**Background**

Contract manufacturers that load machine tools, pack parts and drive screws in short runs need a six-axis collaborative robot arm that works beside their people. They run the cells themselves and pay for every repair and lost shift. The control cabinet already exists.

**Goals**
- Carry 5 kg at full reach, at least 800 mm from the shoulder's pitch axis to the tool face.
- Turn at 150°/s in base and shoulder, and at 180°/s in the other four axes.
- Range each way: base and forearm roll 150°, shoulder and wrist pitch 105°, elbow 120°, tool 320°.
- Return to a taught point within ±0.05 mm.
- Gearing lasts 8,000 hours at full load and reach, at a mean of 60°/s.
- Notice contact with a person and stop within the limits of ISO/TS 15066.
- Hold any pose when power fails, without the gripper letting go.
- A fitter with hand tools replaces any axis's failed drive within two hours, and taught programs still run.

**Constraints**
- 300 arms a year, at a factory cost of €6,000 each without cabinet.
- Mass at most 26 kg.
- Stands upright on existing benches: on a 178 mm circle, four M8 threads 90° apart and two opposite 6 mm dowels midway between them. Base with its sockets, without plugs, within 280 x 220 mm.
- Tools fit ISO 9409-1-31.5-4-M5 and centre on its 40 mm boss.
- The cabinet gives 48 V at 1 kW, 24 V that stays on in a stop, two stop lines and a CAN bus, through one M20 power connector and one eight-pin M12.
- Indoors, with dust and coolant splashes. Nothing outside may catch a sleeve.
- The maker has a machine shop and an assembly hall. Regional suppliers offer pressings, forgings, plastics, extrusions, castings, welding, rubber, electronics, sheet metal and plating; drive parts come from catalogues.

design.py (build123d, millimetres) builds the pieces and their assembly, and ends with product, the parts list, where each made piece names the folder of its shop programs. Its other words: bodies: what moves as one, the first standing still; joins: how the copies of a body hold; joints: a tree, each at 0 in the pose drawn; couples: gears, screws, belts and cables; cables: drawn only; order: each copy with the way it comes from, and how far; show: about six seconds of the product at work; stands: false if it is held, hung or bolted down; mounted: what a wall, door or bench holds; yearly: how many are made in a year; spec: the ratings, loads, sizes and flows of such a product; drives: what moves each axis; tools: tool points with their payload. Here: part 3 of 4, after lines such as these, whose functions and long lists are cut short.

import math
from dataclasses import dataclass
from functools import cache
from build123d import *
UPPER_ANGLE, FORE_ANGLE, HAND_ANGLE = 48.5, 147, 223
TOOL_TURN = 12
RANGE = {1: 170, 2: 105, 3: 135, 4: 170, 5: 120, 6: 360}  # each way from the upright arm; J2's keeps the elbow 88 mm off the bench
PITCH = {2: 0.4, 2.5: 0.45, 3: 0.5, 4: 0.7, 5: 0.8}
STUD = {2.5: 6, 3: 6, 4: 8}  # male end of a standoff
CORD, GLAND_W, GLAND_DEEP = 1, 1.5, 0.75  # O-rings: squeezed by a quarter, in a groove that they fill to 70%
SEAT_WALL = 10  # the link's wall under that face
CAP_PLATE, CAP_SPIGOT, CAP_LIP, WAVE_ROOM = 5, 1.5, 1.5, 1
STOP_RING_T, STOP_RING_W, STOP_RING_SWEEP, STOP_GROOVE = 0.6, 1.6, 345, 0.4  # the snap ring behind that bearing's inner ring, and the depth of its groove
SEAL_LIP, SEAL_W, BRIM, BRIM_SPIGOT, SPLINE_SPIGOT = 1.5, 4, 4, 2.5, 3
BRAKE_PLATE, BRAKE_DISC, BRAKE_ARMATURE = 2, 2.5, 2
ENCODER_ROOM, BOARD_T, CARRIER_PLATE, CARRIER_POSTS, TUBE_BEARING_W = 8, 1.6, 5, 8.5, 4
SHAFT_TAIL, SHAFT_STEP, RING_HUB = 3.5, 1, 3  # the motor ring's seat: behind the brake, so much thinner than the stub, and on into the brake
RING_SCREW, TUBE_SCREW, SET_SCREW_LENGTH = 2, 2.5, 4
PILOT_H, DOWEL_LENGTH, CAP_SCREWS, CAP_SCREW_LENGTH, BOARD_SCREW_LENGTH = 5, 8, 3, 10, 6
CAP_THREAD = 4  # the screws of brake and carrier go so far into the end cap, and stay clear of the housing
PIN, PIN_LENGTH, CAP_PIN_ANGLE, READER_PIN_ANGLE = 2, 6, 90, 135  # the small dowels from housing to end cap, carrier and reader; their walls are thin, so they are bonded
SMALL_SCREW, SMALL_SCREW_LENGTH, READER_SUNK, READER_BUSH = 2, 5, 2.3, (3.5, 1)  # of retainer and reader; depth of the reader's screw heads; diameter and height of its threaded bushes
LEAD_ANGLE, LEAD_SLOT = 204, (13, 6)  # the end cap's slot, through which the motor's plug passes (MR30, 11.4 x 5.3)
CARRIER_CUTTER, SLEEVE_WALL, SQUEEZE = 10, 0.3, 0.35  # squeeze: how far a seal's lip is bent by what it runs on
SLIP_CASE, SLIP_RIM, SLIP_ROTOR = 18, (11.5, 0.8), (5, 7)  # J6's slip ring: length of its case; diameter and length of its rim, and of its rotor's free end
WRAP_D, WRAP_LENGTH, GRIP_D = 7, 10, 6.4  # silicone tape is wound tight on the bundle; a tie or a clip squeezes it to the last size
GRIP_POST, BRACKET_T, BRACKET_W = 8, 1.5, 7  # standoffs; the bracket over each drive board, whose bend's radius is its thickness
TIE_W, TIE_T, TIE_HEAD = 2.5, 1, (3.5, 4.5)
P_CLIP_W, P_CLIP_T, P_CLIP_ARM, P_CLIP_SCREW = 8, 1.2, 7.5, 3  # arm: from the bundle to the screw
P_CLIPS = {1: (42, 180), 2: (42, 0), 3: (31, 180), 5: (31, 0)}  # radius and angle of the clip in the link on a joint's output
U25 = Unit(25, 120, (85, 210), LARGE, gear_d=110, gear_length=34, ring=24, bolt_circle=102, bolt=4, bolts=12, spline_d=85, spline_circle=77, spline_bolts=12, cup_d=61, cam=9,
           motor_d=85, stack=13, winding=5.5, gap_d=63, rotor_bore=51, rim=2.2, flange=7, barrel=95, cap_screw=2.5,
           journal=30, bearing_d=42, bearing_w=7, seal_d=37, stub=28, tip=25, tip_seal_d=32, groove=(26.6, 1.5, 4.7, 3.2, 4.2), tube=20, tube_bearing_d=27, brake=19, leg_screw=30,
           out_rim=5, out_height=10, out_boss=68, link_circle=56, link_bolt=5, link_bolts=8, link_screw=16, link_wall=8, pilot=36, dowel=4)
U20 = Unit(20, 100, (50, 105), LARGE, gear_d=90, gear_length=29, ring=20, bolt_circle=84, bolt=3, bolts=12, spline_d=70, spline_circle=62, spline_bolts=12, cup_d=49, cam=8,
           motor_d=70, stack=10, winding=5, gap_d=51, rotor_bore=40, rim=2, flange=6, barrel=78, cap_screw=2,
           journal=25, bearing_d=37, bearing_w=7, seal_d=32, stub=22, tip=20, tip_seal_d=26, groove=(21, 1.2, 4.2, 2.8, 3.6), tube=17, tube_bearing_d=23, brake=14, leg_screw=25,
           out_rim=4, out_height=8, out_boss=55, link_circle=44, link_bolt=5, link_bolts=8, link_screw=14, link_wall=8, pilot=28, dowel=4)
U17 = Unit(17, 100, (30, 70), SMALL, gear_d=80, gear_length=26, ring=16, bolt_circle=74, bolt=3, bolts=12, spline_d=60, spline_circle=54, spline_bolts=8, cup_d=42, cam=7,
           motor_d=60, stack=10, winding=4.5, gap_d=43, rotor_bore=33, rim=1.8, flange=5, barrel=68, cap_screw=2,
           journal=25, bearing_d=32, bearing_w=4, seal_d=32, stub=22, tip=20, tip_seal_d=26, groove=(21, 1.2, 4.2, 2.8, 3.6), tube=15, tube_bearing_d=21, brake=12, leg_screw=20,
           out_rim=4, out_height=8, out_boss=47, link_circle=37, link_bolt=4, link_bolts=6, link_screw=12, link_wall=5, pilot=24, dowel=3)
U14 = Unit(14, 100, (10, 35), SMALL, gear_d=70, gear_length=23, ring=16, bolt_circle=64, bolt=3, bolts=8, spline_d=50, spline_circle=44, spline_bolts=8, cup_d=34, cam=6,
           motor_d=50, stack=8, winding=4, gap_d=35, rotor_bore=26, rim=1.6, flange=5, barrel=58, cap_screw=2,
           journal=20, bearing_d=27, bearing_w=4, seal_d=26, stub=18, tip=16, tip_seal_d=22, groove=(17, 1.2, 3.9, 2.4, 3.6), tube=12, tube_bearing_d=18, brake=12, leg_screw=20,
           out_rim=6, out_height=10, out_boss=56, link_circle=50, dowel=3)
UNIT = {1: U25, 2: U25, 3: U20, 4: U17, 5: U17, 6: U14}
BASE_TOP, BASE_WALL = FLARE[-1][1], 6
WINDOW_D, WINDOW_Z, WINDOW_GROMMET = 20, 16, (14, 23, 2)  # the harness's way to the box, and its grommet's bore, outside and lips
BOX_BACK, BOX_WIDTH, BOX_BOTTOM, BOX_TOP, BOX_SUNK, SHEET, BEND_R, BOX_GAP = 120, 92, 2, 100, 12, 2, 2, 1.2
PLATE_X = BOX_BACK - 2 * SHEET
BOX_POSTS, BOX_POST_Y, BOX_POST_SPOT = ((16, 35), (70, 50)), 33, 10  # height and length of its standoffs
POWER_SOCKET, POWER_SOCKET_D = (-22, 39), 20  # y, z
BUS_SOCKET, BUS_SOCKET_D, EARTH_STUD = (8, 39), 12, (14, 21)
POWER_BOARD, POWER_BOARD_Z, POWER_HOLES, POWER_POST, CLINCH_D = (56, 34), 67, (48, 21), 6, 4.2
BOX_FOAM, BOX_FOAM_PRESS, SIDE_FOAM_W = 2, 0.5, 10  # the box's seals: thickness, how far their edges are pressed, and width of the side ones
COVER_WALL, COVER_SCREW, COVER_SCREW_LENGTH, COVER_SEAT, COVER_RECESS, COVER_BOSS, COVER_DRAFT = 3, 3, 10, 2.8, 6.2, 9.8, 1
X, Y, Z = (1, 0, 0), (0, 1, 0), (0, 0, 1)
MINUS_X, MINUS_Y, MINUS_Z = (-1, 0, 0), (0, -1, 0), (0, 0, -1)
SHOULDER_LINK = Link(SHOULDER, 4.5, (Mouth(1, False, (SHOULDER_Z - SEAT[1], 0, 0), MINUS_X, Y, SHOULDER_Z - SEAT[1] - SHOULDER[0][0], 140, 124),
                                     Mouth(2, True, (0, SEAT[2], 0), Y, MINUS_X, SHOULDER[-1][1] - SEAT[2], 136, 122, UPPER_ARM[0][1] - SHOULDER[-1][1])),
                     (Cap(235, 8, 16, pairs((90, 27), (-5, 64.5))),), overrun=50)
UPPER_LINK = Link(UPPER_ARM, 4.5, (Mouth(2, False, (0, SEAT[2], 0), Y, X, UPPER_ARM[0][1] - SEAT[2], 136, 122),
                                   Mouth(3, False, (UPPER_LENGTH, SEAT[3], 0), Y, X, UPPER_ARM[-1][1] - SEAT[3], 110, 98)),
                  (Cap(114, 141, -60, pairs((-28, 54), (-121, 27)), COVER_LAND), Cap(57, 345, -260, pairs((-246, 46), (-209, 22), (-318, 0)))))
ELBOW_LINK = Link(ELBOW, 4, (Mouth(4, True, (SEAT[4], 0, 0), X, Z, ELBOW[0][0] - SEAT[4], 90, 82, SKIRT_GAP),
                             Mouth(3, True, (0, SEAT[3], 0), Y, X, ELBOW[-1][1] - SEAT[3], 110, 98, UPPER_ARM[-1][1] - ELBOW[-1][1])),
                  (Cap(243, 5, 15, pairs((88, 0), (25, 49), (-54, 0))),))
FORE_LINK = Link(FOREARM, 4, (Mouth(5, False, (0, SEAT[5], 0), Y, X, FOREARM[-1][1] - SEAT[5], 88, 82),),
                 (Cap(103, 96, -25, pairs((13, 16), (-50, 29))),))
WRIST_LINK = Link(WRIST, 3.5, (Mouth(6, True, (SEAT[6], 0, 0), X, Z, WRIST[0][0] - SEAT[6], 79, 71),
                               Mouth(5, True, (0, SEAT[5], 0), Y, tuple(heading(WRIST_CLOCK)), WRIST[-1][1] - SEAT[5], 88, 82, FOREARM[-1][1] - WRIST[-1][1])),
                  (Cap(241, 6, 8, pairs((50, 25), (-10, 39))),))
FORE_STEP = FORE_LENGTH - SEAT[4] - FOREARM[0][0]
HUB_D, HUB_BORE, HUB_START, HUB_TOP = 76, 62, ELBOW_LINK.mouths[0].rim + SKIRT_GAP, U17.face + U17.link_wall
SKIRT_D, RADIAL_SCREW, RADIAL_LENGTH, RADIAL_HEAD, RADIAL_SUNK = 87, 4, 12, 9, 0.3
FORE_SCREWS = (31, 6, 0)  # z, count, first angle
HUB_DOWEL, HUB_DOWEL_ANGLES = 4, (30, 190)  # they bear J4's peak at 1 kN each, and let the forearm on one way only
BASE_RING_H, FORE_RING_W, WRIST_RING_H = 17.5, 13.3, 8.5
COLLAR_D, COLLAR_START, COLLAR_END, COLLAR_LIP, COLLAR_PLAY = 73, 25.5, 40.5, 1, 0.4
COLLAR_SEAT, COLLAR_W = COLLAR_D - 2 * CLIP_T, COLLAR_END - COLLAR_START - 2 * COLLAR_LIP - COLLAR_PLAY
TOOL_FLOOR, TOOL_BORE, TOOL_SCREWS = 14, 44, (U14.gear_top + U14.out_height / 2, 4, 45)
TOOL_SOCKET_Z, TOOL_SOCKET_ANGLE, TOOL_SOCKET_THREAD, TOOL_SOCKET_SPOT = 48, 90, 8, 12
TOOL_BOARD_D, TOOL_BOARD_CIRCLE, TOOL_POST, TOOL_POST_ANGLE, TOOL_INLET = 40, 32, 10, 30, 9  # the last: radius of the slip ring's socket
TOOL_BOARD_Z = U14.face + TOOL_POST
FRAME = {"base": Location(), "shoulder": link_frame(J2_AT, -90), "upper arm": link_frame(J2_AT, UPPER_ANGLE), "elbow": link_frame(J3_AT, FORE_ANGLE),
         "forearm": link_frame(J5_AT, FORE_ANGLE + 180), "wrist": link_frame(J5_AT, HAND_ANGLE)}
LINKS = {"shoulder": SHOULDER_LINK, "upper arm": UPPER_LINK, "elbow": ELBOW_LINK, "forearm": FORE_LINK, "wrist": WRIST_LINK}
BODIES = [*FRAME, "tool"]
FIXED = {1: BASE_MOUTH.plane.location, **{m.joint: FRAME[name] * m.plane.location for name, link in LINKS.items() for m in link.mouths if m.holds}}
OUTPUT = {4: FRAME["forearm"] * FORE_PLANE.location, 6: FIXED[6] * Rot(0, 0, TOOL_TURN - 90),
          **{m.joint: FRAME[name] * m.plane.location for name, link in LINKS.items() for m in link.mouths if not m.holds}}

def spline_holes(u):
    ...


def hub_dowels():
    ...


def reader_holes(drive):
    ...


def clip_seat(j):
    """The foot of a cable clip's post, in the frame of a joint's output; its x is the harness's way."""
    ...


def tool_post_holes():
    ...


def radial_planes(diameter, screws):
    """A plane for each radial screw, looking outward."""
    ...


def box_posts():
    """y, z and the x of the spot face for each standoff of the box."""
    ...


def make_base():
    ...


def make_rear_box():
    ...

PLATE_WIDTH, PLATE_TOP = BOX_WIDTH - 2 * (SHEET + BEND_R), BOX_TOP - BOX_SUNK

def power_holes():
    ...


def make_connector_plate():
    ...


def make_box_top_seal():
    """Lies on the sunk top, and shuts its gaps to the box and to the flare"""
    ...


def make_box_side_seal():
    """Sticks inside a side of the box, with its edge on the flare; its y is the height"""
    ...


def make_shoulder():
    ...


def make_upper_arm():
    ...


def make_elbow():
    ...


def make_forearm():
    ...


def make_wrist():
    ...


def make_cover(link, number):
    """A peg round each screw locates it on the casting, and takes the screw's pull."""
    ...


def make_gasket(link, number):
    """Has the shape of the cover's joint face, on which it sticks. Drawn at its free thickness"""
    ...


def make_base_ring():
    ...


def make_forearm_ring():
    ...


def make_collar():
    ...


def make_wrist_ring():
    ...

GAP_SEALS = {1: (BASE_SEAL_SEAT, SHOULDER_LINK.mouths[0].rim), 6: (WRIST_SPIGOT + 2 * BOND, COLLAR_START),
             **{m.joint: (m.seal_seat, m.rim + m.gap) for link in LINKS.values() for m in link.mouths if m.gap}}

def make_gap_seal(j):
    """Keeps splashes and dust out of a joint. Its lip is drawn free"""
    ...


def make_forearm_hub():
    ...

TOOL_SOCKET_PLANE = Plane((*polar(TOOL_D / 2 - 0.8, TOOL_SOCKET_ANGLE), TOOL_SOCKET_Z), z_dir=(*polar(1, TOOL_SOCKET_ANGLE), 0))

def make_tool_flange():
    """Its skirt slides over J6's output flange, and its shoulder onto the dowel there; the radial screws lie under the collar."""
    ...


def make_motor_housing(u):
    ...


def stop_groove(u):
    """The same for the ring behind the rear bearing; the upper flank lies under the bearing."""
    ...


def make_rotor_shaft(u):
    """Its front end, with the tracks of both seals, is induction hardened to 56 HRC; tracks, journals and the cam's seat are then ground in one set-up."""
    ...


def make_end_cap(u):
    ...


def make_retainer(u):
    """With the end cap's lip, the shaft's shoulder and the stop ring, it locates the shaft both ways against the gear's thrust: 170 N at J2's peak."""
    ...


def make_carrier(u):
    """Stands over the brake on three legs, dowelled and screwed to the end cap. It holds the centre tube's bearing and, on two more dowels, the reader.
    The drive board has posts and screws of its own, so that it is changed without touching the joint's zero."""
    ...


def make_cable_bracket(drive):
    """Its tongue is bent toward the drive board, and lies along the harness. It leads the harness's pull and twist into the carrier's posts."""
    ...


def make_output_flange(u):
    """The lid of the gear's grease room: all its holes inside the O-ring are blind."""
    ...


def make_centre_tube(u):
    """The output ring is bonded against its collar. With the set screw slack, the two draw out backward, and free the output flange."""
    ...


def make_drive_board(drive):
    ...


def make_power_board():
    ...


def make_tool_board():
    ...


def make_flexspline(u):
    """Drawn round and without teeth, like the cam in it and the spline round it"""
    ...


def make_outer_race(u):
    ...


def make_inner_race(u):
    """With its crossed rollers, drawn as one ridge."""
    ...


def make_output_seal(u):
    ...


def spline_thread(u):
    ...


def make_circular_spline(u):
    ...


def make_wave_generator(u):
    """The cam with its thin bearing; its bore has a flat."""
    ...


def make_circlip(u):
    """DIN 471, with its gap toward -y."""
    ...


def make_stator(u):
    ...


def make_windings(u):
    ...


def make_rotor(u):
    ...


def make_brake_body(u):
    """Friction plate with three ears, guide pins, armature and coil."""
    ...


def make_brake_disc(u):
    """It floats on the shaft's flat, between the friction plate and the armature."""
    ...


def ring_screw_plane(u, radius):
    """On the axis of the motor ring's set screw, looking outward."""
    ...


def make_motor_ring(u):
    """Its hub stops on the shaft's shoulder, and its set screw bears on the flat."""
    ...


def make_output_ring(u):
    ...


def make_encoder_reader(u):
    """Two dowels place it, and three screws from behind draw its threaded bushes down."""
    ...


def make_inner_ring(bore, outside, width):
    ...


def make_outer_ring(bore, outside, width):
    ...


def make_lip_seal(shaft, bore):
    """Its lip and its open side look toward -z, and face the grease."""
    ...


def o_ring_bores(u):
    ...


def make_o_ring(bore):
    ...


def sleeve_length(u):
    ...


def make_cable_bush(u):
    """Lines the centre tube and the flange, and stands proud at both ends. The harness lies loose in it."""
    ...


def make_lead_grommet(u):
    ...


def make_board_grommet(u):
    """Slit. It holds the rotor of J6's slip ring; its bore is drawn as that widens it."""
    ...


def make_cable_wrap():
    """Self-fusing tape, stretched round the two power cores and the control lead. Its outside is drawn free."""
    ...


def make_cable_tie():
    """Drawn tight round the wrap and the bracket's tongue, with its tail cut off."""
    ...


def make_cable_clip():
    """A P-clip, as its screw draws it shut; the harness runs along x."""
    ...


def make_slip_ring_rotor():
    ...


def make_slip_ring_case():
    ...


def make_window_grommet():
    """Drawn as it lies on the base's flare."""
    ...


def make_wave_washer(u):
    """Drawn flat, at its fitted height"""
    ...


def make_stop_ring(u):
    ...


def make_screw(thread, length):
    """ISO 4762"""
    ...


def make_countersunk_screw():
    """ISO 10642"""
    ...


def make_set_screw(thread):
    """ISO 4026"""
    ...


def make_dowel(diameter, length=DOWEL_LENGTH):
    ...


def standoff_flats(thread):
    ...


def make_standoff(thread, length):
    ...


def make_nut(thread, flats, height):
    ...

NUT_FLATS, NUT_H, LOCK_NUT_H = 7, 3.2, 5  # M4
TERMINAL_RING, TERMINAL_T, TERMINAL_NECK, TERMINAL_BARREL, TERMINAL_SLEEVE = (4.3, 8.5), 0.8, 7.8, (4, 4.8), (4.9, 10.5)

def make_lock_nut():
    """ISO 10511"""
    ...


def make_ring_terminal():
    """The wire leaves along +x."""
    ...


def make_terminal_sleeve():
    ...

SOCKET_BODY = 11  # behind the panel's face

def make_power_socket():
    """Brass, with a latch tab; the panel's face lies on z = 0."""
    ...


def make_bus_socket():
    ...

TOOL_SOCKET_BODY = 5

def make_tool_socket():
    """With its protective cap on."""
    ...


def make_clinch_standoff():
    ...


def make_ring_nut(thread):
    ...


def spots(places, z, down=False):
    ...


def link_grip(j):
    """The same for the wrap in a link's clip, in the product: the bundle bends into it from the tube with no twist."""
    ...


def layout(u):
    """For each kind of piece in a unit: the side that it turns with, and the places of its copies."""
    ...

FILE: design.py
def screw_sizes(u):
    """Thread and length of each kind of screw in a unit."""
    return {"Cap screw": (u.cap_screw, CAP_SCREW_LENGTH), "Gear screw": (u.bolt, u.ring_top - 1), "Mount screw": (u.bolt, u.ring_top + SEAT_WALL - 1), "Board screw": (u.drive.post, BOARD_SCREW_LENGTH),
            "Flange screw": (u.bolt, u.out_rim + u.bolt + 3), "Link screw": (u.link_bolt, u.link_screw), "Brake screw": (u.drive.post, BRAKE_PLATE + CAP_THREAD), "Carrier screw": (u.drive.post, u.leg_screw),
            **dict.fromkeys(("Retainer screw", "Reader screw"), (SMALL_SCREW, SMALL_SCREW_LENGTH))}


def joints_with(u):
    return [j for j in UNIT if UNIT[j] is u]


def fitted(u, kind, piece=None):
    """The copies of a piece in all the joints of one size."""
    side, places = layout(u)[kind]
    piece = piece or make_screw(*screw_sizes(u)[kind])
    return [(OUTPUT if side == "output" else FIXED)[j] * place * piece for j in joints_with(u) for place in places]


COVERS = {"Shoulder cover": ("shoulder", 0), "Lower arm cover": ("upper arm", 0), "Upper arm cover": ("upper arm", 1), "Elbow cover": ("elbow", 0), "Forearm cover": ("forearm", 0), "Wrist cover": ("wrist", 0)}


def cover_frame(cover):
    body, number = COVERS[cover]
    return FRAME[body] * LINKS[body].caps[number].cover_plane.location


def gasket_of(cover):
    return cover.replace("cover", "gasket")


def cover_screws(cover):
    body, number = COVERS[cover]
    return [cover_frame(cover) * place for place in spots(LINKS[body].caps[number].screws, COVER_SEAT)]


def on_back(x, y, z, inward=False):
    """A place on the rear box, looking backward or into the box."""
    return Plane((x, y, z), x_dir=MINUS_Y if inward else Y, z_dir=MINUS_X if inward else X).location


PLATE_FACE = PLATE_X + SHEET
POWER_BOARD_X = PLATE_X - POWER_POST
TERMINAL_X = PLATE_X - NUT_H
RADIAL_PLACES = [OUTPUT[j] * plane.location for j, skirt, screws in ((4, SKIRT_D, FORE_SCREWS), (6, COLLAR_SEAT, TOOL_SCREWS)) for plane in radial_planes(skirt - 2 * RADIAL_SUNK, screws)]
FORE_RING_PLACE = OUTPUT[4] * Pos(0, 0, FORE_STEP - FORE_RING_W - 0.1) * Rot(0, 0, 90)
COLLAR_PLACE = OUTPUT[6] * Pos(0, 0, COLLAR_START + COLLAR_LIP + COLLAR_PLAY / 2)
TOOL_SOCKET_PLACE = OUTPUT[6] * TOOL_SOCKET_PLANE.location
SEAL_PLACE = {j: FIXED[j] * Pos(0, 0, z) for j, (_, z) in GAP_SEALS.items()}
CLIP_SEATS = [OUTPUT[j] * clip_seat(j) for j in P_CLIPS]

if __name__ == "__main__":
    cover_screw, box_screw, small_screw = make_screw(COVER_SCREW, COVER_SCREW_LENGTH), make_screw(4, 10), make_screw(3, 6)
    low_post, high_post = (make_standoff(4, length) for _, length in BOX_POSTS)
    radial_screw, clinch, tool_post, tool_screw = make_countersunk_screw(), make_clinch_standoff(), make_standoff(2.5, TOOL_POST), make_screw(2.5, 6)
    side_seal, hub_dowel, forearm_seal = make_box_side_seal(), make_dowel(HUB_DOWEL), make_gap_seal(4)
    wrap, tie, cable_clip, clip_post, pin = make_cable_wrap(), make_cable_tie(), make_cable_clip(), make_standoff(P_CLIP_SCREW, GRIP_POST), make_dowel(PIN, PIN_LENGTH)
    assembly = Compound(children=[
        make_base(),  # Base-1
        make_window_grommet(),  # Window grommet-1
        make_rear_box(),  # Rear box-1
        *[Plane.XZ.offset(y).location * side_seal for y in (BOX_WIDTH / 2 - SHEET - BOX_FOAM, SHEET - BOX_WIDTH / 2)],  # Box side seal
        Pos(0, 0, PLATE_TOP) * make_box_top_seal(),  # Box top seal-1
        make_connector_plate(),  # Connector plate-1
        *[on_back(x, y, z) * low_post for y, z, x in box_posts()[:2]],  # Low box post
        *[on_back(x, y, z) * high_post for y, z, x in box_posts()[2:]],  # High box post
        *[on_back(BOX_BACK, y, z) * box_screw for y, z, _ in box_posts()],  # Box screw
        on_back(PLATE_FACE, *POWER_SOCKET) * make_power_socket(),  # Power socket-1
        on_back(PLATE_X, *POWER_SOCKET, True) * make_ring_nut(POWER_SOCKET_D),  # Power socket nut-1
        on_back(PLATE_FACE, *BUS_SOCKET) * make_bus_socket(),  # Bus socket-1
        on_back(PLATE_X, *BUS_SOCKET, True) * make_ring_nut(BUS_SOCKET_D),  # Bus socket nut-1
        on_back(PLATE_FACE, *EARTH_STUD) * make_screw(4, 12),  # Earth stud-1
        on_back(PLATE_X, *EARTH_STUD, True) * make_nut(4, NUT_FLATS, NUT_H),  # Earth nut-1
        on_back(TERMINAL_X, *EARTH_STUD, True) * make_ring_terminal(),  # Earth terminal-1
        on_back(TERMINAL_X, *EARTH_STUD, True) * make_terminal_sleeve(),  # Earth terminal sleeve-1
        on_back(TERMINAL_X - TERMINAL_T, *EARTH_STUD, True) * make_lock_nut(),  # Earth lock nut-1
        *[on_back(PLATE_FACE, y, z, True) * clinch for y, z in power_holes()],  # Power board post
        on_back(POWER_BOARD_X, 0, POWER_BOARD_Z, True) * make_power_board(),  # Power board-1
        *[on_back(POWER_BOARD_X - BOARD_T, y, z, True) * small_screw for y, z in power_holes()],  # Power board screw
        Pos(0, 0, BASE_TOP) * make_base_ring(),  # Base ring-1
        FRAME["shoulder"] * make_shoulder(),  # Shoulder-1
        FRAME["upper arm"] * make_upper_arm(),  # Upper arm-1
        FRAME["elbow"] * make_elbow(),  # Elbow-1
        FRAME["forearm"] * make_forearm(),  # Forearm-1
        FRAME["wrist"] * make_wrist(),  # Wrist-1
        cover_frame("Shoulder cover") * make_cover(SHOULDER_LINK, 0),  # Shoulder cover-1
        cover_frame("Lower arm cover") * make_cover(UPPER_LINK, 0),  # Lower arm cover-1
        cover_frame("Upper arm cover") * make_cover(UPPER_LINK, 1),  # Upper arm cover-1
        cover_frame("Elbow cover") * make_cover(ELBOW_LINK, 0),  # Elbow cover-1
        cover_frame("Forearm cover") * make_cover(FORE_LINK, 0),  # Forearm cover-1
        cover_frame("Wrist cover") * make_cover(WRIST_LINK, 0),  # Wrist cover-1
        cover_frame("Shoulder cover") * make_gasket(SHOULDER_LINK, 0),  # Shoulder gasket-1
        cover_frame("Lower arm cover") * make_gasket(UPPER_LINK, 0),  # Lower arm gasket-1
        cover_frame("Upper arm cover") * make_gasket(UPPER_LINK, 1),  # Upper arm gasket-1
        cover_frame("Elbow cover") * make_gasket(ELBOW_LINK, 0),  # Elbow gasket-1
        cover_frame("Forearm cover") * make_gasket(FORE_LINK, 0),  # Forearm gasket-1
        cover_frame("Wrist cover") * make_gasket(WRIST_LINK, 0),  # Wrist gasket-1
        *[place * cover_screw for cover in COVERS for place in cover_screws(cover)],  # Cover screw
        OUTPUT[4] * make_forearm_hub(),  # Forearm hub-1
        *[OUTPUT[4] * place * hub_dowel for place in spots(hub_dowels(), HUB_TOP - DOWEL_LENGTH / 2)],  # Hub dowel
        *[place * radial_screw for place in RADIAL_PLACES],  # Radial screw
        FORE_RING_PLACE * make_forearm_ring(),  # Forearm ring-1
        FIXED[6] * Pos(0, 0, WRIST_LINK.mouths[0].rim) * make_wrist_ring(),  # Wrist ring-1
        *[OUTPUT[6] * place * tool_post for place in spots(tool_post_holes(), TOOL_BOARD_Z - TOOL_POST)],  # Tool board post
        OUTPUT[6] * Pos(0, 0, TOOL_BOARD_Z) * make_tool_board(),  # Tool board-1
        *[OUTPUT[6] * place * tool_screw for place in spots(tool_post_holes(), TOOL_BOARD_Z + BOARD_T)],  # Tool board screw
        OUTPUT[6] * make_tool_flange(),  # Tool flange-1
        COLLAR_PLACE * make_collar(),  # Collar-1
        TOOL_SOCKET_PLACE * make_tool_socket(),  # Tool socket-1
        SEAL_PLACE[1] * make_gap_seal(1),  # Base gap seal-1
        SEAL_PLACE[2] * make_gap_seal(2),  # Shoulder gap seal-1
        SEAL_PLACE[3] * make_gap_seal(3),  # Elbow gap seal-1
        *[SEAL_PLACE[j] * forearm_seal for j in (4, 5)],  # Forearm gap seal
        SEAL_PLACE[6] * make_gap_seal(6),  # Tool gap seal-1
        *[seat * clip_post for seat in CLIP_SEATS],  # Clip post
        *[seat * Pos(0, 0, GRIP_POST) * cable_clip for seat in CLIP_SEATS],  # Cable clip
        *[link_grip(j) * wrap for j in P_CLIPS],  # Clip wrap
        *[seat * Pos(0, 0, GRIP_POST + 2 * P_CLIP_T) * small_screw for seat in CLIP_SEATS],  # Clip screw
        *fitted(U25, "Motor housing", make_motor_housing(U25)),  # Motor housing 25
        *fitted(U25, "Seat dowel", make_dowel(U25.bolt)),  # Seat dowel 25
        *fitted(U25, "Stator", make_stator(U25)),  # Stator 25
        *fitted(U25, "Windings", make_windings(U25)),  # Windings 25
        *fitted(U25, "Rotor", make_rotor(U25)),  # Rotor 25
        *fitted(U25, "Rotor shaft", make_rotor_shaft(U25)),  # Rotor shaft 25
        *fitted(U25, "Bearing inner ring", make_inner_ring(U25.journal, U25.bearing_d, U25.bearing_w)),  # Bearing inner ring 25
        *fitted(U25, "Bearing outer ring", make_outer_ring(U25.journal, U25.bearing_d, U25.bearing_w)),  # Bearing outer ring 25
        *fitted(U25, "Shaft seal", make_lip_seal(U25.journal, U25.seal_d)),  # Shaft seal 25
        *fitted(U25, "Wave washer", make_wave_washer(U25)),  # Wave washer 25
        *fitted(U25, "End cap", make_end_cap(U25)),  # End cap 25
        *fitted(U25, "Cap dowel", pin),  # Cap dowel 25
        *fitted(U25, "Retainer", make_retainer(U25)),  # Retainer 25
        *fitted(U25, "Retainer screw"),  # Retainer screw 25
        *fitted(U25, "Stop ring", make_stop_ring(U25)),  # Stop ring 25
        *fitted(U25, "Lead grommet", make_lead_grommet(U25)),  # Lead grommet 25
        *fitted(U25, "Cap screw"),  # Cap screw 25
        *fitted(U25, "Brim O-ring", make_o_ring(o_ring_bores(U25)[0])),  # Brim O-ring 25
        *fitted(U25, "Flexspline", make_flexspline(U25)),  # Flexspline 25
        *fitted(U25, "Outer race", make_outer_race(U25)),  # Outer race 25
        *fitted(U25, "Inner race", make_inner_race(U25)),  # Inner race 25
        *fitted(U25, "Output seal", make_output_seal(U25)),  # Output seal 25
        *fitted(U25, "Circular spline", make_circular_spline(U25)),  # Circular spline 25
        *fitted(U25, "Wave generator", make_wave_generator(U25)),  # Wave generator 25
        *fitted(U25, "Circlip", make_circlip(U25)),  # Circlip 25
        *fitted(U25, "Gear screw"),  # Gear screw 25
        *fitted(U25, "Output flange", make_output_flange(U25)),  # Output flange 25
        *fitted(U25, "Tip seal", make_lip_seal(U25.tip, U25.tip_seal_d)),  # Tip seal 25
        *fitted(U25, "Flange O-ring", make_o_ring(o_ring_bores(U25)[1])),  # Flange O-ring 25
        *fitted(U25, "Centre tube", make_centre_tube(U25)),  # Centre tube 25
        *fitted(U25, "Tube screw", make_set_screw(TUBE_SCREW)),  # Tube screw 25
        *fitted(U25, "Cable bush", make_cable_bush(U25)),  # Cable bush 25
        *fitted(U25, "Dowel", make_dowel(U25.dowel)),  # Dowel 25
        *fitted(U25, "Flange screw"),  # Flange screw 25
        *fitted(U25, "Brake body", make_brake_body(U25)),  # Brake body 25
        *fitted(U25, "Brake disc", make_brake_disc(U25)),  # Brake disc 25
        *fitted(U25, "Brake screw"),  # Brake screw 25
        *fitted(U25, "Motor encoder ring", make_motor_ring(U25)),  # Motor encoder ring 25
        *fitted(U25, "Ring screw", make_set_screw(RING_SCREW)),  # Ring screw 25
        *fitted(U25, "Output encoder ring", make_output_ring(U25)),  # Output encoder ring 25
        *fitted(U25, "Encoder reader", make_encoder_reader(U25)),  # Encoder reader 25
        *fitted(U25, "Reader dowel", pin),  # Reader dowel 25
        *fitted(U25, "Reader screw"),  # Reader screw 25
        *fitted(U25, "Carrier", make_carrier(U25)),  # Carrier 25
        *fitted(U25, "Carrier dowel", pin),  # Carrier dowel 25
        *fitted(U25, "Carrier screw"),  # Carrier screw 25
        *fitted(U25, "Tube bearing inner ring", make_inner_ring(U25.tube, U25.tube_bearing_d, TUBE_BEARING_W)),  # Tube bearing inner ring 25
        *fitted(U25, "Tube bearing outer ring", make_outer_ring(U25.tube, U25.tube_bearing_d, TUBE_BEARING_W)),  # Tube bearing outer ring 25
        *fitted(U25, "Drive board", make_drive_board(U25.drive)),  # Drive board 25
        *fitted(U25, "Bracket post", make_standoff(U25.drive.post, GRIP_POST)),  # Bracket post 25
        *fitted(U25, "Cable bracket", make_cable_bracket(U25.drive)),  # Cable bracket 25
        *fitted(U25, "Cable wrap", wrap),  # Cable wrap 25
        *fitted(U25, "Cable tie", tie),  # Cable tie 25
        *fitted(U25, "Board screw"),  # Board screw 25
        *fitted(U25, "Mount screw"),  # Mount screw 25
        *fitted(U25, "Link screw"),  # Link screw 25

        *fitted(U20, "Motor housing", make_motor_housing(U20)),  # Motor housing 20
        *fitted(U20, "Seat dowel", make_dowel(U20.bolt)),  # Seat dowel 20
        *fitted(U20, "Stator", make_stator(U20)),  # Stator 20
        *fitted(U20, "Windings", make_windings(U20)),  # Windings 20
        *fitted(U20, "Rotor", make_rotor(U20)),  # Rotor 20
        *fitted(U20, "Rotor shaft", make_rotor_shaft(U20)),  # Rotor shaft 20
        *fitted(U20, "Bearing inner ring", make_inner_ring(U20.journal, U20.bearing_d, U20.bearing_w)),  # Bearing inner ring 20
        *fitted(U20, "Bearing outer ring", make_outer_ring(U20.journal, U20.bearing_d, U20.bearing_w)),  # Bearing outer ring 20
        *fitted(U20, "Shaft seal", make_lip_seal(U20.journal, U20.seal_d)),  # Shaft seal 20
        *fitted(U20, "Wave washer", make_wave_washer(U20)),  # Wave washer 20
        *fitted(U20, "End cap", make_end_cap(U20)),  # End cap 20
        *fitted(U20, "Cap dowel", pin),  # Cap dowel 20
        *fitted(U20, "Retainer", make_retainer(U20)),  # Retainer 20
        *fitted(U20, "Retainer screw"),  # Retainer screw 20
        *fitted(U20, "Stop ring", make_stop_ring(U20)),  # Stop ring 20
        *fitted(U20, "Lead grommet", make_lead_grommet(U20)),  # Lead grommet 20
        *fitted(U20, "Cap screw"),  # Cap screw 20
        *fitted(U20, "Brim O-ring", make_o_ring(o_ring_bores(U20)[0])),  # Brim O-ring 20
        *fitted(U20, "Flexspline", make_flexspline(U20)),  # Flexspline 20
        *fitted(U20, "Outer race", make_outer_race(U20)),  # Outer race 20
        *fitted(U20, "Inner race", make_inner_race(U20)),  # Inner race 20
        *fitted(U20, "Output seal", make_output_seal(U20)),  # Output seal 20
        *fitted(U20, "Circular spline", make_circular_spline(U20)),  # Circular spline 20
        *fitted(U20, "Wave generator", make_wave_generator(U20)),  # Wave generator 20
        *fitted(U20, "Circlip", make_circlip(U20)),  # Circlip 20
        *fitted(U20, "Gear screw"),  # Gear screw 20
        *fitted(U20, "Output flange", make_output_flange(U20)),  # Output flange 20
        *fitted(U20, "Tip seal", make_lip_seal(U20.tip, U20.tip_seal_d)),  # Tip seal 20
        *fitted(U20, "Flange O-ring", make_o_ring(o_ring_bores(U20)[1])),  # Flange O-ring 20
        *fitted(U20, "Centre tube", make_centre_tube(U20)),  # Centre tube 20
        *fitted(U20, "Tube screw", make_set_screw(TUBE_SCREW)),  # Tube screw 20
        *fitted(U20, "Cable bush", make_cable_bush(U20)),  # Cable bush 20
        *fitted(U20, "Dowel", make_dowel(U20.dowel)),  # Dowel 20
        *fitted(U20, "Flange screw"),  # Flange screw 20
        *fitted(U20, "Brake body", make_brake_body(U20)),  # Brake body 20
        *fitted(U20, "Brake disc", make_brake_disc(U20)),  # Brake disc 20
        *fitted(U20, "Brake screw"),  # Brake screw 20
        *fitted(U20, "Motor encoder ring", make_motor_ring(U20)),  # Motor encoder ring 20
        *fitted(U20, "Ring screw", make_set_screw(RING_SCREW)),  # Ring screw 20
        *fitted(U20, "Output encoder ring", make_output_ring(U20)),  # Output encoder ring 20
        *fitted(U20, "Encoder reader", make_encoder_reader(U20)),  # Encoder reader 20
        *fitted(U20, "Reader dowel", pin),  # Reader dowel 20
        *fitted(U20, "Reader screw"),  # Reader screw 20
        *fitted(U20, "Carrier", make_carrier(U20)),  # Carrier 20
        *fitted(U20, "Carrier dowel", pin),  # Carrier dowel 20
        *fitted(U20, "Carrier screw"),  # Carrier screw 20
        *fitted(U20, "Tube bearing inner ring", make_inner_ring(U20.tube, U20.tube_bearing_d, TUBE_BEARING_W)),  # Tube bearing inner ring 20
        *fitted(U20, "Tube bearing outer ring", make_outer_ring(U20.tube, U20.tube_bearing_d, TUBE_BEARING_W)),  # Tube bearing outer ring 20
        *fitted(U20, "Drive board", make_drive_board(U20.drive)),  # Drive board 20
        *fitted(U20, "Bracket post", make_standoff(U20.drive.post, GRIP_POST)),  # Bracket post 20
        *fitted(U20, "Cable bracket", make_cable_bracket(U20.drive)),  # Cable bracket 20
        *fitted(U20, "Cable wrap", wrap),  # Cable wrap 20
        *fitted(U20, "Cable tie", tie),  # Cable tie 20
        *fitted(U20, "Board screw"),  # Board screw 20
        *fitted(U20, "Mount screw"),  # Mount screw 20
        *fitted(U20, "Link screw"),  # Link screw 20
        *fitted(U17, "Motor housing", make_motor_housing(U17)),  # Motor housing 17
        *fitted(U17, "Seat dowel", make_dowel(U17.bolt)),  # Seat dowel 17
        *fitted(U17, "Stator", make_stator(U17)),  # Stator 17
        *fitted(U17, "Windings", make_windings(U17)),  # Windings 17
        *fitted(U17, "Rotor", make_rotor(U17)),  # Rotor 17
        *fitted(U17, "Rotor shaft", make_rotor_shaft(U17)),  # Rotor shaft 17
        *fitted(U17, "Bearing inner ring", make_inner_ring(U17.journal, U17.bearing_d, U17.bearing_w)),  # Bearing inner ring 17
        *fitted(U17, "Bearing outer ring", make_outer_ring(U17.journal, U17.bearing_d, U17.bearing_w)),  # Bearing outer ring 17
        *fitted(U17, "Shaft seal", make_lip_seal(U17.journal, U17.seal_d)),  # Shaft seal 17
        *fitted(U17, "Wave washer", make_wave_washer(U17)),  # Wave washer 17
        *fitted(U17, "End cap", make_end_cap(U17)),  # End cap 17
        *fitted(U17, "Cap dowel", pin),  # Cap dowel 17
        *fitted(U17, "Retainer", make_retainer(U17)),  # Retainer 17
        *fitted(U17, "Retainer screw"),  # Retainer screw 17
        *fitted(U17, "Stop ring", make_stop_ring(U17)),  # Stop ring 17
        *fitted(U17, "Lead grommet", make_lead_grommet(U17)),  # Lead grommet 17
        *fitted(U17, "Cap screw"),  # Cap screw 17
        *fitted(U17, "Brim O-ring", make_o_ring(o_ring_bores(U17)[0])),  # Brim O-ring 17
        *fitted(U17, "Flexspline", make_flexspline(U17)),  # Flexspline 17
        *fitted(U17, "Outer race", make_outer_race(U17)),  # Outer race 17
        *fitted(U17, "Inner race", make_inner_race(U17)),  # Inner race 17
        *fitted(U17, "Output seal", make_output_seal(U17)),  # Output seal 17
        *fitted(U17, "Circular spline", make_circular_spline(U17)),  # Circular spline 17
        *fitted(U17, "Wave generator", make_wave_generator(U17)),  # Wave generator 17
        *fitted(U17, "Circlip", make_circlip(U17)),  # Circlip 17
        *fitted(U17, "Gear screw"),  # Gear screw 17
        *fitted(U17, "Output flange", make_output_flange(U17)),  # Output flange 17
        *fitted(U17, "Tip seal", make_lip_seal(U17.tip, U17.tip_seal_d)),  # Tip seal 17
        *fitted(U17, "Flange O-ring", make_o_ring(o_ring_bores(U17)[1])),  # Flange O-ring 17
        *fitted(U17, "Centre tube", make_centre_tube(U17)),  # Centre tube 17
        *fitted(U17, "Tube screw", make_set_screw(TUBE_SCREW)),  # Tube screw 17
        *fitted(U17, "Cable bush", make_cable_bush(U17)),  # Cable bush 17
        *fitted(U17, "Dowel", make_dowel(U17.dowel)),  # Dowel 17
        *fitted(U17, "Flange screw"),  # Flange screw 17
        *fitted(U17, "Brake body", make_brake_body(U17)),  # Brake body 17
        *fitted(U17, "Brake disc", make_brake_disc(U17)),  # Brake disc 17
        *fitted(U17, "Brake screw"),  # Brake screw 17
        *fitted(U17, "Motor encoder ring", make_motor_ring(U17)),  # Motor encoder ring 17
        *fitted(U17, "Ring screw", make_set_screw(RING_SCREW)),  # Ring screw 17
        *fitted(U17, "Output encoder ring", make_output_ring(U17)),  # Output encoder ring 17
        *fitted(U17, "Encoder reader", make_encoder_reader(U17)),  # Encoder reader 17
        *fitted(U17, "Reader dowel", pin),  # Reader dowel 17
        *fitted(U17, "Reader screw"),  # Reader screw 17
        *fitted(U17, "Carrier", make_carrier(U17)),  # Carrier 17
        *fitted(U17, "Carrier dowel", pin),  # Carrier dowel 17
        *fitted(U17, "Carrier screw"),  # Carrier screw 17
        *fitted(U17, "Tube bearing inner ring", make_inner_ring(U17.tube, U17.tube_bearing_d, TUBE_BEARING_W)),  # Tube bearing inner ring 17
        *fitted(U17, "Tube bearing outer ring", make_outer_ring(U17.tube, U17.tube_bearing_d, TUBE_BEARING_W)),  # Tube bearing outer ring 17
        *fitted(U17, "Drive board", make_drive_board(U17.drive)),  # Drive board 17
        *fitted(U17, "Bracket post", make_standoff(U17.drive.post, GRIP_POST)),  # Bracket post 17
        *fitted(U17, "Cable bracket", make_cable_bracket(U17.drive)),  # Cable bracket 17
        *fitted(U17, "Cable wrap", wrap),  # Cable wrap 17
        *fitted(U17, "Cable tie", tie),  # Cable tie 17
        *fitted(U17, "Board screw"),  # Board screw 17
        *fitted(U17, "Mount screw"),  # Mount screw 17
        *fitted(U17, "Link screw"),  # Link screw 17
        *fitted(U14, "Motor housing", make_motor_housing(U14)),  # Motor housing 14
        *fitted(U14, "Seat dowel", make_dowel(U14.bolt)),  # Seat dowel 14
        *fitted(U14, "Stator", make_stator(U14)),  # Stator 14
        *fitted(U14, "Windings", make_windings(U14)),  # Windings 14
        *fitted(U14, "Rotor", make_rotor(U14)),  # Rotor 14
        *fitted(U14, "Rotor shaft", make_rotor_shaft(U14)),  # Rotor shaft 14
        *fitted(U14, "Bearing inner ring", make_inner_ring(U14.journal, U14.bearing_d, U14.bearing_w)),  # Bearing inner ring 14
        *fitted(U14, "Bearing outer ring", make_outer_ring(U14.journal, U14.bearing_d, U14.bearing_w)),  # Bearing outer ring 14
        *fitted(U14, "Shaft seal", make_lip_seal(U14.journal, U14.seal_d)),  # Shaft seal 14
        *fitted(U14, "Wave washer", make_wave_washer(U14)),  # Wave washer 14
        *fitted(U14, "End cap", make_end_cap(U14)),  # End cap 14
        *fitted(U14, "Cap dowel", pin),  # Cap dowel 14
        *fitted(U14, "Retainer", make_retainer(U14)),  # Retainer 14
        *fitted(U14, "Retainer screw"),  # Retainer screw 14
        *fitted(U14, "Stop ring", make_stop_ring(U14)),  # Stop ring 14
        *fitted(U14, "Lead grommet", make_lead_grommet(U14)),  # Lead grommet 14
        *fitted(U14, "Cap screw"),  # Cap screw 14
        *fitted(U14, "Brim O-ring", make_o_ring(o_ring_bores(U14)[0])),  # Brim O-ring 14
        *fitted(U14, "Flexspline", make_flexspline(U14)),  # Flexspline 14
        *fitted(U14, "Outer race", make_outer_race(U14)),  # Outer race 14
        *fitted(U14, "Inner race", make_inner_race(U14)),  # Inner race 14
        *fitted(U14, "Output seal", make_output_seal(U14)),  # Output seal 14
        *fitted(U14, "Circular spline", make_circular_spline(U14)),  # Circular spline 14
        *fitted(U14, "Wave generator", make_wave_generator(U14)),  # Wave generator 14
        *fitted(U14, "Circlip", make_circlip(U14)),  # Circlip 14
        *fitted(U14, "Gear screw"),  # Gear screw 14
        *fitted(U14, "Output flange", make_output_flange(U14)),  # Output flange 14
        *fitted(U14, "Tip seal", make_lip_seal(U14.tip, U14.tip_seal_d)),  # Tip seal 14
        *fitted(U14, "Flange O-ring", make_o_ring(o_ring_bores(U14)[1])),  # Flange O-ring 14
        *fitted(U14, "Centre tube", make_centre_tube(U14)),  # Centre tube 14
        *fitted(U14, "Tube screw", make_set_screw(TUBE_SCREW)),  # Tube screw 14
        *fitted(U14, "Slip ring case", make_slip_ring_case()),  # Slip ring case 14
        *fitted(U14, "Slip ring rotor", make_slip_ring_rotor()),  # Slip ring rotor 14
        *fitted(U14, "Dowel", make_dowel(U14.dowel)),  # Dowel 14
        *fitted(U14, "Flange screw"),  # Flange screw 14
        *fitted(U14, "Brake body", make_brake_body(U14)),  # Brake body 14
        *fitted(U14, "Brake disc", make_brake_disc(U14)),  # Brake disc 14
        *fitted(U14, "Brake screw"),  # Brake screw 14
        *fitted(U14, "Motor encoder ring", make_motor_ring(U14)),  # Motor encoder ring 14
        *fitted(U14, "Ring screw", make_set_screw(RING_SCREW)),  # Ring screw 14
        *fitted(U14, "Output encoder ring", make_output_ring(U14)),  # Output encoder ring 14
        *fitted(U14, "Encoder reader", make_encoder_reader(U14)),  # Encoder reader 14
        *fitted(U14, "Reader dowel", pin),  # Reader dowel 14
        *fitted(U14, "Reader screw"),  # Reader screw 14
        *fitted(U14, "Carrier", make_carrier(U14)),  # Carrier 14
        *fitted(U14, "Carrier dowel", pin),  # Carrier dowel 14
        *fitted(U14, "Carrier screw"),  # Carrier screw 14
        *fitted(U14, "Tube bearing inner ring", make_inner_ring(U14.tube, U14.tube_bearing_d, TUBE_BEARING_W)),  # Tube bearing inner ring 14
        *fitted(U14, "Tube bearing outer ring", make_outer_ring(U14.tube, U14.tube_bearing_d, TUBE_BEARING_W)),  # Tube bearing outer ring 14
        *fitted(U14, "Drive board", make_drive_board(U14.drive)),  # Drive board 14
        *fitted(U14, "Board grommet", make_board_grommet(U14)),  # Board grommet 14
        *fitted(U14, "Board screw"),  # Board screw 14
        *fitted(U14, "Mount screw"),  # Mount screw 14
    ])


# ================================================================ product
JOINT = {1: "base turn", 2: "shoulder pitch", 3: "elbow pitch", 4: "forearm roll", 5: "wrist pitch", 6: "tool roll"}
POSE = {1: 0, 2: 90 - UPPER_ANGLE, 3: UPPER_ANGLE - FORE_ANGLE, 4: 0, 5: FORE_ANGLE - HAND_ANGLE, 6: TOOL_TURN}  # from the upright arm
HOLDER = {1: "base", 2: "shoulder", 3: "elbow", 4: "elbow", 5: "wrist", 6: "wrist"}  # the body that holds a unit
DRIVEN = {1: "shoulder", 2: "upper arm", 3: "upper arm", 4: "forearm", 5: "forearm", 6: "tool"}  # and the one on its output
WHITE, RED, ANODISED = "white paint", "#c81e1e paint", "aluminium"

# By size: motor torque, speed and phase current; brake torque; bearings of shaft and tube
BOUGHT = {25: (1.4, 3050, 11.7, 1.2, "6806 2RS C3", "6704"), 20: (0.75, 3500, 7.2, 0.6, "6805 2RS C3", "6703"), 17: (0.5, 4000, 5.5, 0.4, "6705 2RS C3", "6702"), 14: (0.25, 5000, 3.4, 0.2, "6704 2RS C3", "6701")}
# Grams of flexspline, outer race, inner race, circular spline and wave generator; of stator, windings and rotor; of the brake
GRAMS = {25: ((135, 544, 336, 200, 155), (245, 110, 95), 285), 20: ((96, 287, 191, 137, 94), (133, 72, 53), 220),
         17: ((84, 195, 107, 112, 57), (100, 50, 39), 75), 14: ((70, 168, 74, 63, 31), (59, 32, 22), 80)}


def copies(j, *kinds):
    """The names of the copies of these kinds in one joint."""
    u = UNIT[j]
    counts = [(kind, len(layout(u)[kind][1])) for kind in kinds]
    return [f"{kind} {u.size}-{joints_with(u).index(j) * count + k + 1}" for kind, count in counts for k in range(count)]


def copy(j, kind, k=0):
    return copies(j, kind)[k]


def numbered(name, count, first=1):
    return [f"{name}-{first + k}" for k in range(count)]


def cover_screw_names(cover):
    before = list(COVERS)[:list(COVERS).index(cover)]
    return numbered("Cover screw", len(cover_screws(cover)), 1 + sum(len(cover_screws(c)) for c in before))


def made(name, material, finish):
    return {"folder": name.lower().replace(" ", "_"), "material": material, "finish": finish}


def bought(name, material, finish, grams, **more):
    return {"bought": name, "material": material, "finish": finish, "grams": round(grams, 1), **more}


def thread(male, d, start, end, pitch=None):
    return {"male": male, "d": d, "pitch": pitch or PITCH[d], "from": list(start), "to": list(end)}


def standoff(size, length):
    return bought(f"male-female hexagon standoff M{size} x {length} + {STUD[size]}, {standoff_flats(size)} across flats, brass", "brass", "brass", 0.007 * standoff_flats(size) ** 2 * length,
                  threads=[thread(True, size, (0, 0, 0), (0, 0, -STUD[size])), thread(False, size, (0, 0, length), (0, 0, length - 2 * size))])


def socket(name, finish, grams, d, pitch, body):
    return bought(name, "brass", finish, grams, threads=[thread(True, d, (0, 0, 0), (0, 0, -body), pitch)])


def ring_nut(d, pitch):
    return bought(f"panel nut M{d} x {pitch}", "brass", "nickel", d / 5, threads=[thread(False, d, (0, 0, 0), (0, 0, 3), pitch)])


WRAP = bought(f"self-fusing silicone tape, {WRAP_LENGTH} mm wide, wound to {WRAP_D} mm", "silicone", "black rubber", 0.3)


def unit_pieces(u):
    torque, rpm, amps, holds, bearing, tube_bearing = BOUGHT[u.size]
    (cup_g, outer_g, inner_g, spline_g, cam_g), (stator_g, windings_g, rotor_g), brake_g = GRAMS[u.size]
    gear = f"strain wave reducer, silk-hat unit {u.size} with crossed roller bearing, high torque, {u.ratio} to 1, {u.torque[0]} N m"
    motor = f"frameless torque motor {u.motor_d} x {u.stack}, bore {u.rotor_bore}, {torque} N m, {rpm} rpm, 48 V, {amps} A"
    brake = f"spring-applied brake {holds} N m, 24 V, hollow, bore {u.stub}, {u.drive.brake_d} x {u.brake}"
    slip_ring = f"capsule slip ring {u.tube - 2} x {SLIP_CASE}, 4 rings, 2 A, with leads"
    ring_tap = thread(False, RING_SCREW, *(ring_screw_plane(u, d / 2).origin for d in (u.stub + 14, u.stub - SHAFT_STEP)))
    shaft_bearing = f"thin section ball bearing {bearing}, {u.journal} x {u.bearing_d} x {u.bearing_w}"
    tube_bearing = f"thin section ball bearing {tube_bearing}, {u.tube} x {u.tube_bearing_d} x {TUBE_BEARING_W}"
    taps = [thread(False, u.bolt, (x, y, u.gear_top), (x, y, u.gear_top - spline_thread(u))) for x, y in spline_holes(u)]
    bushes = [thread(False, SMALL_SCREW, (x, y, u.carrier), (x, y, u.reader + READER_BUSH[1])) for x, y in reader_holes(u.drive)]
    race_g = (u.bearing_d**2 - u.journal**2) * u.bearing_w / 450
    kinds = {
        **{kind: made(f"{kind} {u.size}", material, finish) for kind, material, finish in (
            ("Motor housing", "aluminium 6061-T6", ANODISED), ("End cap", "aluminium 6061-T6", ANODISED), ("Carrier", "aluminium 6061-T6", ANODISED),
            ("Output flange", "aluminium 7075-T6", ANODISED), ("Rotor shaft", "alloy steel 42CrMo4", "blackened steel"), ("Centre tube", "stainless steel 304", "stainless steel"))},
        "Drive board": made(f"drive board {u.drive.name}", "FR4", "green"),
        "Retainer": made(f"Retainer {u.size}", "stainless steel 304", "stainless steel"), "Cable bracket": made(f"cable bracket {u.drive.name}", "aluminium 5052-H32", "aluminium"),
        "Flexspline": bought(gear, "alloy steel", "bright steel", cup_g), "Outer race": bought(gear, "bearing steel", "grey steel", outer_g),
        "Inner race": bought(gear, "bearing steel", "bright steel", inner_g), "Output seal": bought(gear, "rubber NBR", "black rubber", u.size / 8),
        "Circular spline": bought(gear, "ductile iron", "grey steel", spline_g, threads=taps), "Wave generator": bought(gear, "alloy steel", "bright steel", cam_g),
        "Stator": bought(motor, "laminated silicon steel", "steel", stator_g), "Windings": bought(motor, "copper, potted", "copper", windings_g),
        "Rotor": bought(motor, "steel ring with neodymium magnets", "nickel", rotor_g),
        "Brake body": bought(brake, "mild steel S235", "zinc steel", 0.92 * brake_g), "Brake disc": bought(brake, "steel with linings", "black linings", 0.08 * brake_g),
        "Motor encoder ring": bought(f"magnetic encoder ring on a set screw hub, bore {u.stub - SHAFT_STEP}", "steel with a magnetic track", "black steel", 0.9 * u.stub, threads=[ring_tap]),
        "Output encoder ring": bought(f"magnetic encoder ring, bore {u.tube}", "steel with a magnetic track", "black steel", 0.3 * u.stub),
        "Encoder reader": bought(f"reader for two magnetic rings, {u.drive.plate_d} mm, absolute 19 bit, a port for each ring, keeps its zero and turn count without power, 5 V", "FR4", "blue",
                                 u.drive.plate_d / 6, threads=bushes),
        "Slip ring case": bought(slip_ring, "PBT", "black plastic", 2), "Slip ring rotor": bought(slip_ring, "PBT with gold rings", "black plastic", 1.5),
        "Bearing inner ring": bought(shaft_bearing, "bearing steel", "bright steel", 0.9 * race_g), "Bearing outer ring": bought(shaft_bearing, "bearing steel", "bright steel", 1.1 * race_g),
        "Tube bearing inner ring": bought(tube_bearing, "bearing steel", "bright steel", u.tube / 10), "Tube bearing outer ring": bought(tube_bearing, "bearing steel", "bright steel", u.tube / 6),
        **{kind: bought(f"rotary shaft seal {shaft} x {bore} x {SEAL_W}", "rubber NBR", "black rubber", shaft / 10) for kind, shaft, bore in (("Shaft seal", u.journal, u.seal_d), ("Tip seal", u.tip, u.tip_seal_d))},
        **{kind: {"bought": f"ORING {bore}x{CORD}", "material": "rubber NBR"} for kind, bore in zip(("Brim O-ring", "Flange O-ring"), o_ring_bores(u))},
        "Wave washer": bought(f"nested wave spring washer for a {u.bearing_d} mm bearing, 2 turns of 0.4, free height 1.6, {2 * u.journal} N fitted at {WAVE_ROOM}", "spring steel", "blackened spring steel", u.bearing_d / 40),
        "Stop ring": bought(f"flat wire snap ring for a {u.journal} mm shaft, {STOP_RING_W} x {STOP_RING_T}, groove {stop_groove(u)[0]}", "spring steel", "blackened spring steel", u.journal / 42, flexible=True),
        "Circlip": bought(f"shaft circlip DIN 471 {u.stub} x {u.groove[1]}, groove {u.groove[0]} x {u.groove[1] + 0.1:.1f}", "spring steel", "blackened spring steel", u.stub**2 / 300, flexible=True),
        "Cable bush": bought(f"nylon sleeving {u.tube - 2} x {SLEEVE_WALL}, {sleeve_length(u):.0f} long", "PA12", "white plastic", u.tube * sleeve_length(u) / 730),
        "Lead grommet": bought(f"slit silicone grommet for a slot {LEAD_SLOT[0]} x {LEAD_SLOT[1]}, {CAP_PLATE} long, for three {u.drive.lead_d} mm cores", "silicone", "black rubber", 0.4),
        "Board grommet": bought(f"slit rubber grommet for a {u.drive.board_bore} mm hole, {BOARD_T} mm panel, grips {SLIP_ROTOR[0]} mm", "rubber NBR", "black rubber", u.drive.board_bore**2 / 250),
        "Bracket post": standoff(u.drive.post, GRIP_POST), "Cable wrap": WRAP, "Cable tie": bought(f"cable tie {TIE_W} x 100, nylon, 80 N", "PA6", "white plastic", 0.2, flexible=True),
        **{kind: {"bought": f"ISO2338 {PIN}x{PIN_LENGTH}"} for kind in ("Cap dowel", "Carrier dowel", "Reader dowel")},
        **{kind: {"bought": f"ISO2338 {size}x{DOWEL_LENGTH}"} for kind, size in (("Dowel", u.dowel), ("Seat dowel", u.bolt))},
        **{kind: {"bought": f"ISO4026 M{size}x{SET_SCREW_LENGTH}"} for kind, size in (("Ring screw", RING_SCREW), ("Tube screw", TUBE_SCREW))},
        **{kind: {"bought": f"ISO4762 M{size}x{length}", "finish": "blackened steel"} for kind, (size, length) in screw_sizes(u).items()},
    }
    return {f"{kind} {u.size}": entry for kind, entry in kinds.items() if kind in layout(u)}


TERMINAL = "crimp ring terminal M4, blue, 1.5-2.5 mm2"
# Each joint's lip ring, and what it is bonded into
SEALED = {1: ("Base gap seal-1", "Base ring-1"), 2: ("Shoulder gap seal-1", "Shoulder-1"), 3: ("Elbow gap seal-1", "Elbow-1"),
          4: ("Forearm gap seal-1", "Elbow-1"), 5: ("Forearm gap seal-2", "Wrist-1"), 6: ("Tool gap seal-1", "Wrist ring-1")}
PIECES = {
    **{name: made(name, "aluminium A356", WHITE) for name in ("Base", "Shoulder", "Upper arm", "Elbow", "Forearm", "Wrist")},
    **{name: made(name, "PC-ABS", WHITE) for name in COVERS},
    **{name: made(name, "foam", "light grey") for name in (*map(gasket_of, COVERS), "Box top seal", "Box side seal")},  # closed-cell, self-adhesive
    "Rear box": made("Rear box", "aluminium 5052-H32", WHITE), "Connector plate": made("Connector plate", "aluminium 5052-H32", "light grey paint"),
    **{name: {**made(name, "acetal (POM)", colour), "flexible": True} for name, colour in (("Forearm ring", "#c81e1e plastic"), ("Collar", "white plastic"))},
    "Base ring": made("Base ring", "aluminium 6061-T6", RED), "Wrist ring": made("Wrist ring", "aluminium 6061-T6", RED),
    "Forearm hub": made("Forearm hub", "aluminium 7075-T6", ANODISED), "Tool flange": made("Tool flange", "aluminium 6061-T6", ANODISED),
    "Power board": made("Power board", "FR4", "green"), "Tool board": made("Tool board", "FR4", "green"),
    "Low box post": standoff(4, BOX_POSTS[0][1]), "High box post": standoff(4, BOX_POSTS[1][1]), "Tool board post": standoff(2.5, TOOL_POST),
    "Power socket": socket("circular power connector, panel socket with latch, 2 poles and earth, 60 V, 30 A", "brass", 55, POWER_SOCKET_D, 1, SOCKET_BODY), "Power socket nut": ring_nut(POWER_SOCKET_D, 1),
    "Bus socket": socket("panel plug M12 x 1, A coded, 8 male pins, 30 V, 2 A", "nickel", 16, BUS_SOCKET_D, 1, SOCKET_BODY), "Bus socket nut": ring_nut(BUS_SOCKET_D, 1),
    "Tool socket": socket("screw-in plug M8, 6 male pins, with cap, 30 V, 1.5 A", "black plastic", 6, TOOL_SOCKET_THREAD, 0.5, TOOL_SOCKET_BODY),
    "Box screw": {"bought": "ISO4762 M4x10"}, "Earth stud": {"bought": "ISO4762 M4x12"}, "Earth nut": {"bought": "ISO4032 M4"}, "Earth lock nut": {"bought": "ISO10511 M4"},
    "Earth terminal": bought(TERMINAL, "copper, tinned", "tin", 0.7), "Earth terminal sleeve": bought(TERMINAL, "pvc", "blue plastic", 0.1),
    "Window grommet": bought(f"rubber grommet for a {WINDOW_D} mm hole, {WINDOW_D} x {WINDOW_GROMMET[0]}, {BASE_WALL} mm wall", "rubber NBR", "black rubber", 2.5, flexible=True),
    "Power board post": {"bought": f"STANDOFF M3x{SHEET + POWER_POST}"}, "Power board screw": {"bought": "ISO4762 M3x6"}, "Tool board screw": {"bought": "ISO4762 M2.5x6"},
    "Cover screw": {"bought": f"ISO4762 M{COVER_SCREW}x{COVER_SCREW_LENGTH}", "finish": "blackened steel"}, "Radial screw": {"bought": f"ISO10642 M{RADIAL_SCREW}x{RADIAL_LENGTH}"},
    "Hub dowel": {"bought": f"ISO2338 {HUB_DOWEL}x{DOWEL_LENGTH}"},
    **{f"{place} gap seal": made(f"{place} gap seal", "rubber NBR", "black rubber") for place in ("Base", "Shoulder", "Elbow", "Forearm", "Tool")},
    "Clip post": standoff(P_CLIP_SCREW, GRIP_POST), "Clip wrap": WRAP, "Clip screw": {"bought": "ISO4762 M3x6"},
    "Cable clip": bought(f"nylon P-clip for a {GRIP_D} mm cable, {P_CLIP_W} wide, for M{P_CLIP_SCREW}", "PA6", "white plastic", 0.5, flexible=True),
    **{name: entry for u in (U25, U20, U17, U14) for name, entry in unit_pieces(u).items()},
}


RADIAL = list(zip(numbered("Radial screw", len(RADIAL_PLACES)), RADIAL_PLACES))
FORE_RADIAL, TOOL_RADIAL = dict(RADIAL[:FORE_SCREWS[1]]), dict(RADIAL[FORE_SCREWS[1]:])
HUB_DOWELS, SIDE_SEALS = numbered("Hub dowel", 2), numbered("Box side seal", 2)


def clip_copies(j):
    """Post, clip, wrap and screw of the grip on a joint's output."""
    return [f"{kind}-{list(P_CLIPS).index(j) + 1}" for kind in ("Clip post", "Cable clip", "Clip wrap", "Clip screw")]


def bodies():
    own = {"base": ["Base-1"], "shoulder": ["Shoulder-1"], "upper arm": ["Upper arm-1"], "elbow": ["Elbow-1"],
           "forearm": ["Forearm-1", "Forearm hub-1", *HUB_DOWELS, *FORE_RADIAL, "Forearm ring-1"], "wrist": ["Wrist-1", "Wrist ring-1"],
           "tool": ["Tool flange-1", *TOOL_RADIAL, "Collar-1", "Tool socket-1", "Tool board-1", *numbered("Tool board post", 3), *numbered("Tool board screw", 3)]}
    for j in P_CLIPS:
        own[DRIVEN[j]] += clip_copies(j)
    for cover, (body, _) in COVERS.items():
        own[body] += [f"{cover}-1", f"{gasket_of(cover)}-1", *cover_screw_names(cover)]
    for j, u in UNIT.items():
        body = {"fixed": HOLDER[j], "rotor": f"rotor {j}", "output": DRIVEN[j]}
        own[HOLDER[j]].append(SEALED[j][0])
        for kind, (side, _) in layout(u).items():
            own.setdefault(body[side], []).extend(copies(j, kind))
    return own


def unit_joins(j):
    """Each bearing has one tight ring. The rear one's outer ring is clamped; the front one's slides, under the wave washer."""
    seats = [("Stator", "Motor housing", "glue"), ("Shaft seal", "Motor housing", "press"), ("Seat dowel", "Motor housing", "press"), ("Lead grommet", "End cap", "press"),
             ("Cap dowel", "End cap", "glue"), ("Carrier dowel", "End cap", "glue"), ("Reader dowel", "Carrier", "glue"), ("Tube bearing outer ring", "Carrier", "press"),
             ("Rotor", "Rotor shaft", "glue"), ("Bearing inner ring", "Rotor shaft", "press"),
             ("Wave generator", "Rotor shaft", "press"),  # with the shaft standing on its tail, so that no bearing takes the force; a puller draws it off
             ("Tip seal", "Output flange", "press"), ("Dowel", "Output flange", "press"), ("Output encoder ring", "Centre tube", "glue"),
             ("Cable bush", "Centre tube", "glue"), ("Slip ring case", "Centre tube", "glue"), ("Board grommet", "Drive board", "press"),
             ("Cable tie", "Cable bracket", "tie"), ("Cable tie", "Cable wrap", "tie")]
    return [[name, copy(j, b), how] for a, b, how in seats if a in layout(UNIT[j]) for name in copies(j, a)]


def point(frame, x=0, y=0, z=0):
    return (frame * Pos(x, y, z)).position


def listed(vector):
    return [round(v, 5) for v in vector]


def axis_of(frame):
    return point(frame, z=1) - point(frame)


def hinges(j):
    place = {"type": "hinge", "at": listed(point(FIXED[j])), "axis": listed(axis_of(FIXED[j]))}
    return [{"name": JOINT[j], "on": BODIES[j - 1], "moves": BODIES[j], **place, "range": [-RANGE[j] - POSE[j], RANGE[j] - POSE[j]]},
            {"name": f"motor {j}", "on": HOLDER[j], "moves": f"rotor {j}", **place}]


def gearing(j):
    """With the flexspline held, the wave generator turns once more than the catalogue's ratio. J3 and J5 ride on the link that they move."""
    turns = (UNIT[j].ratio + 1) * (1 if HOLDER[j] == BODIES[j - 1] else -1)
    return {"follows": f"motor {j}", "drive": JOINT[j], "ratio": turns, "between": [copy(j, "Wave generator"), copy(j, "Circular spline")], "unit": True}
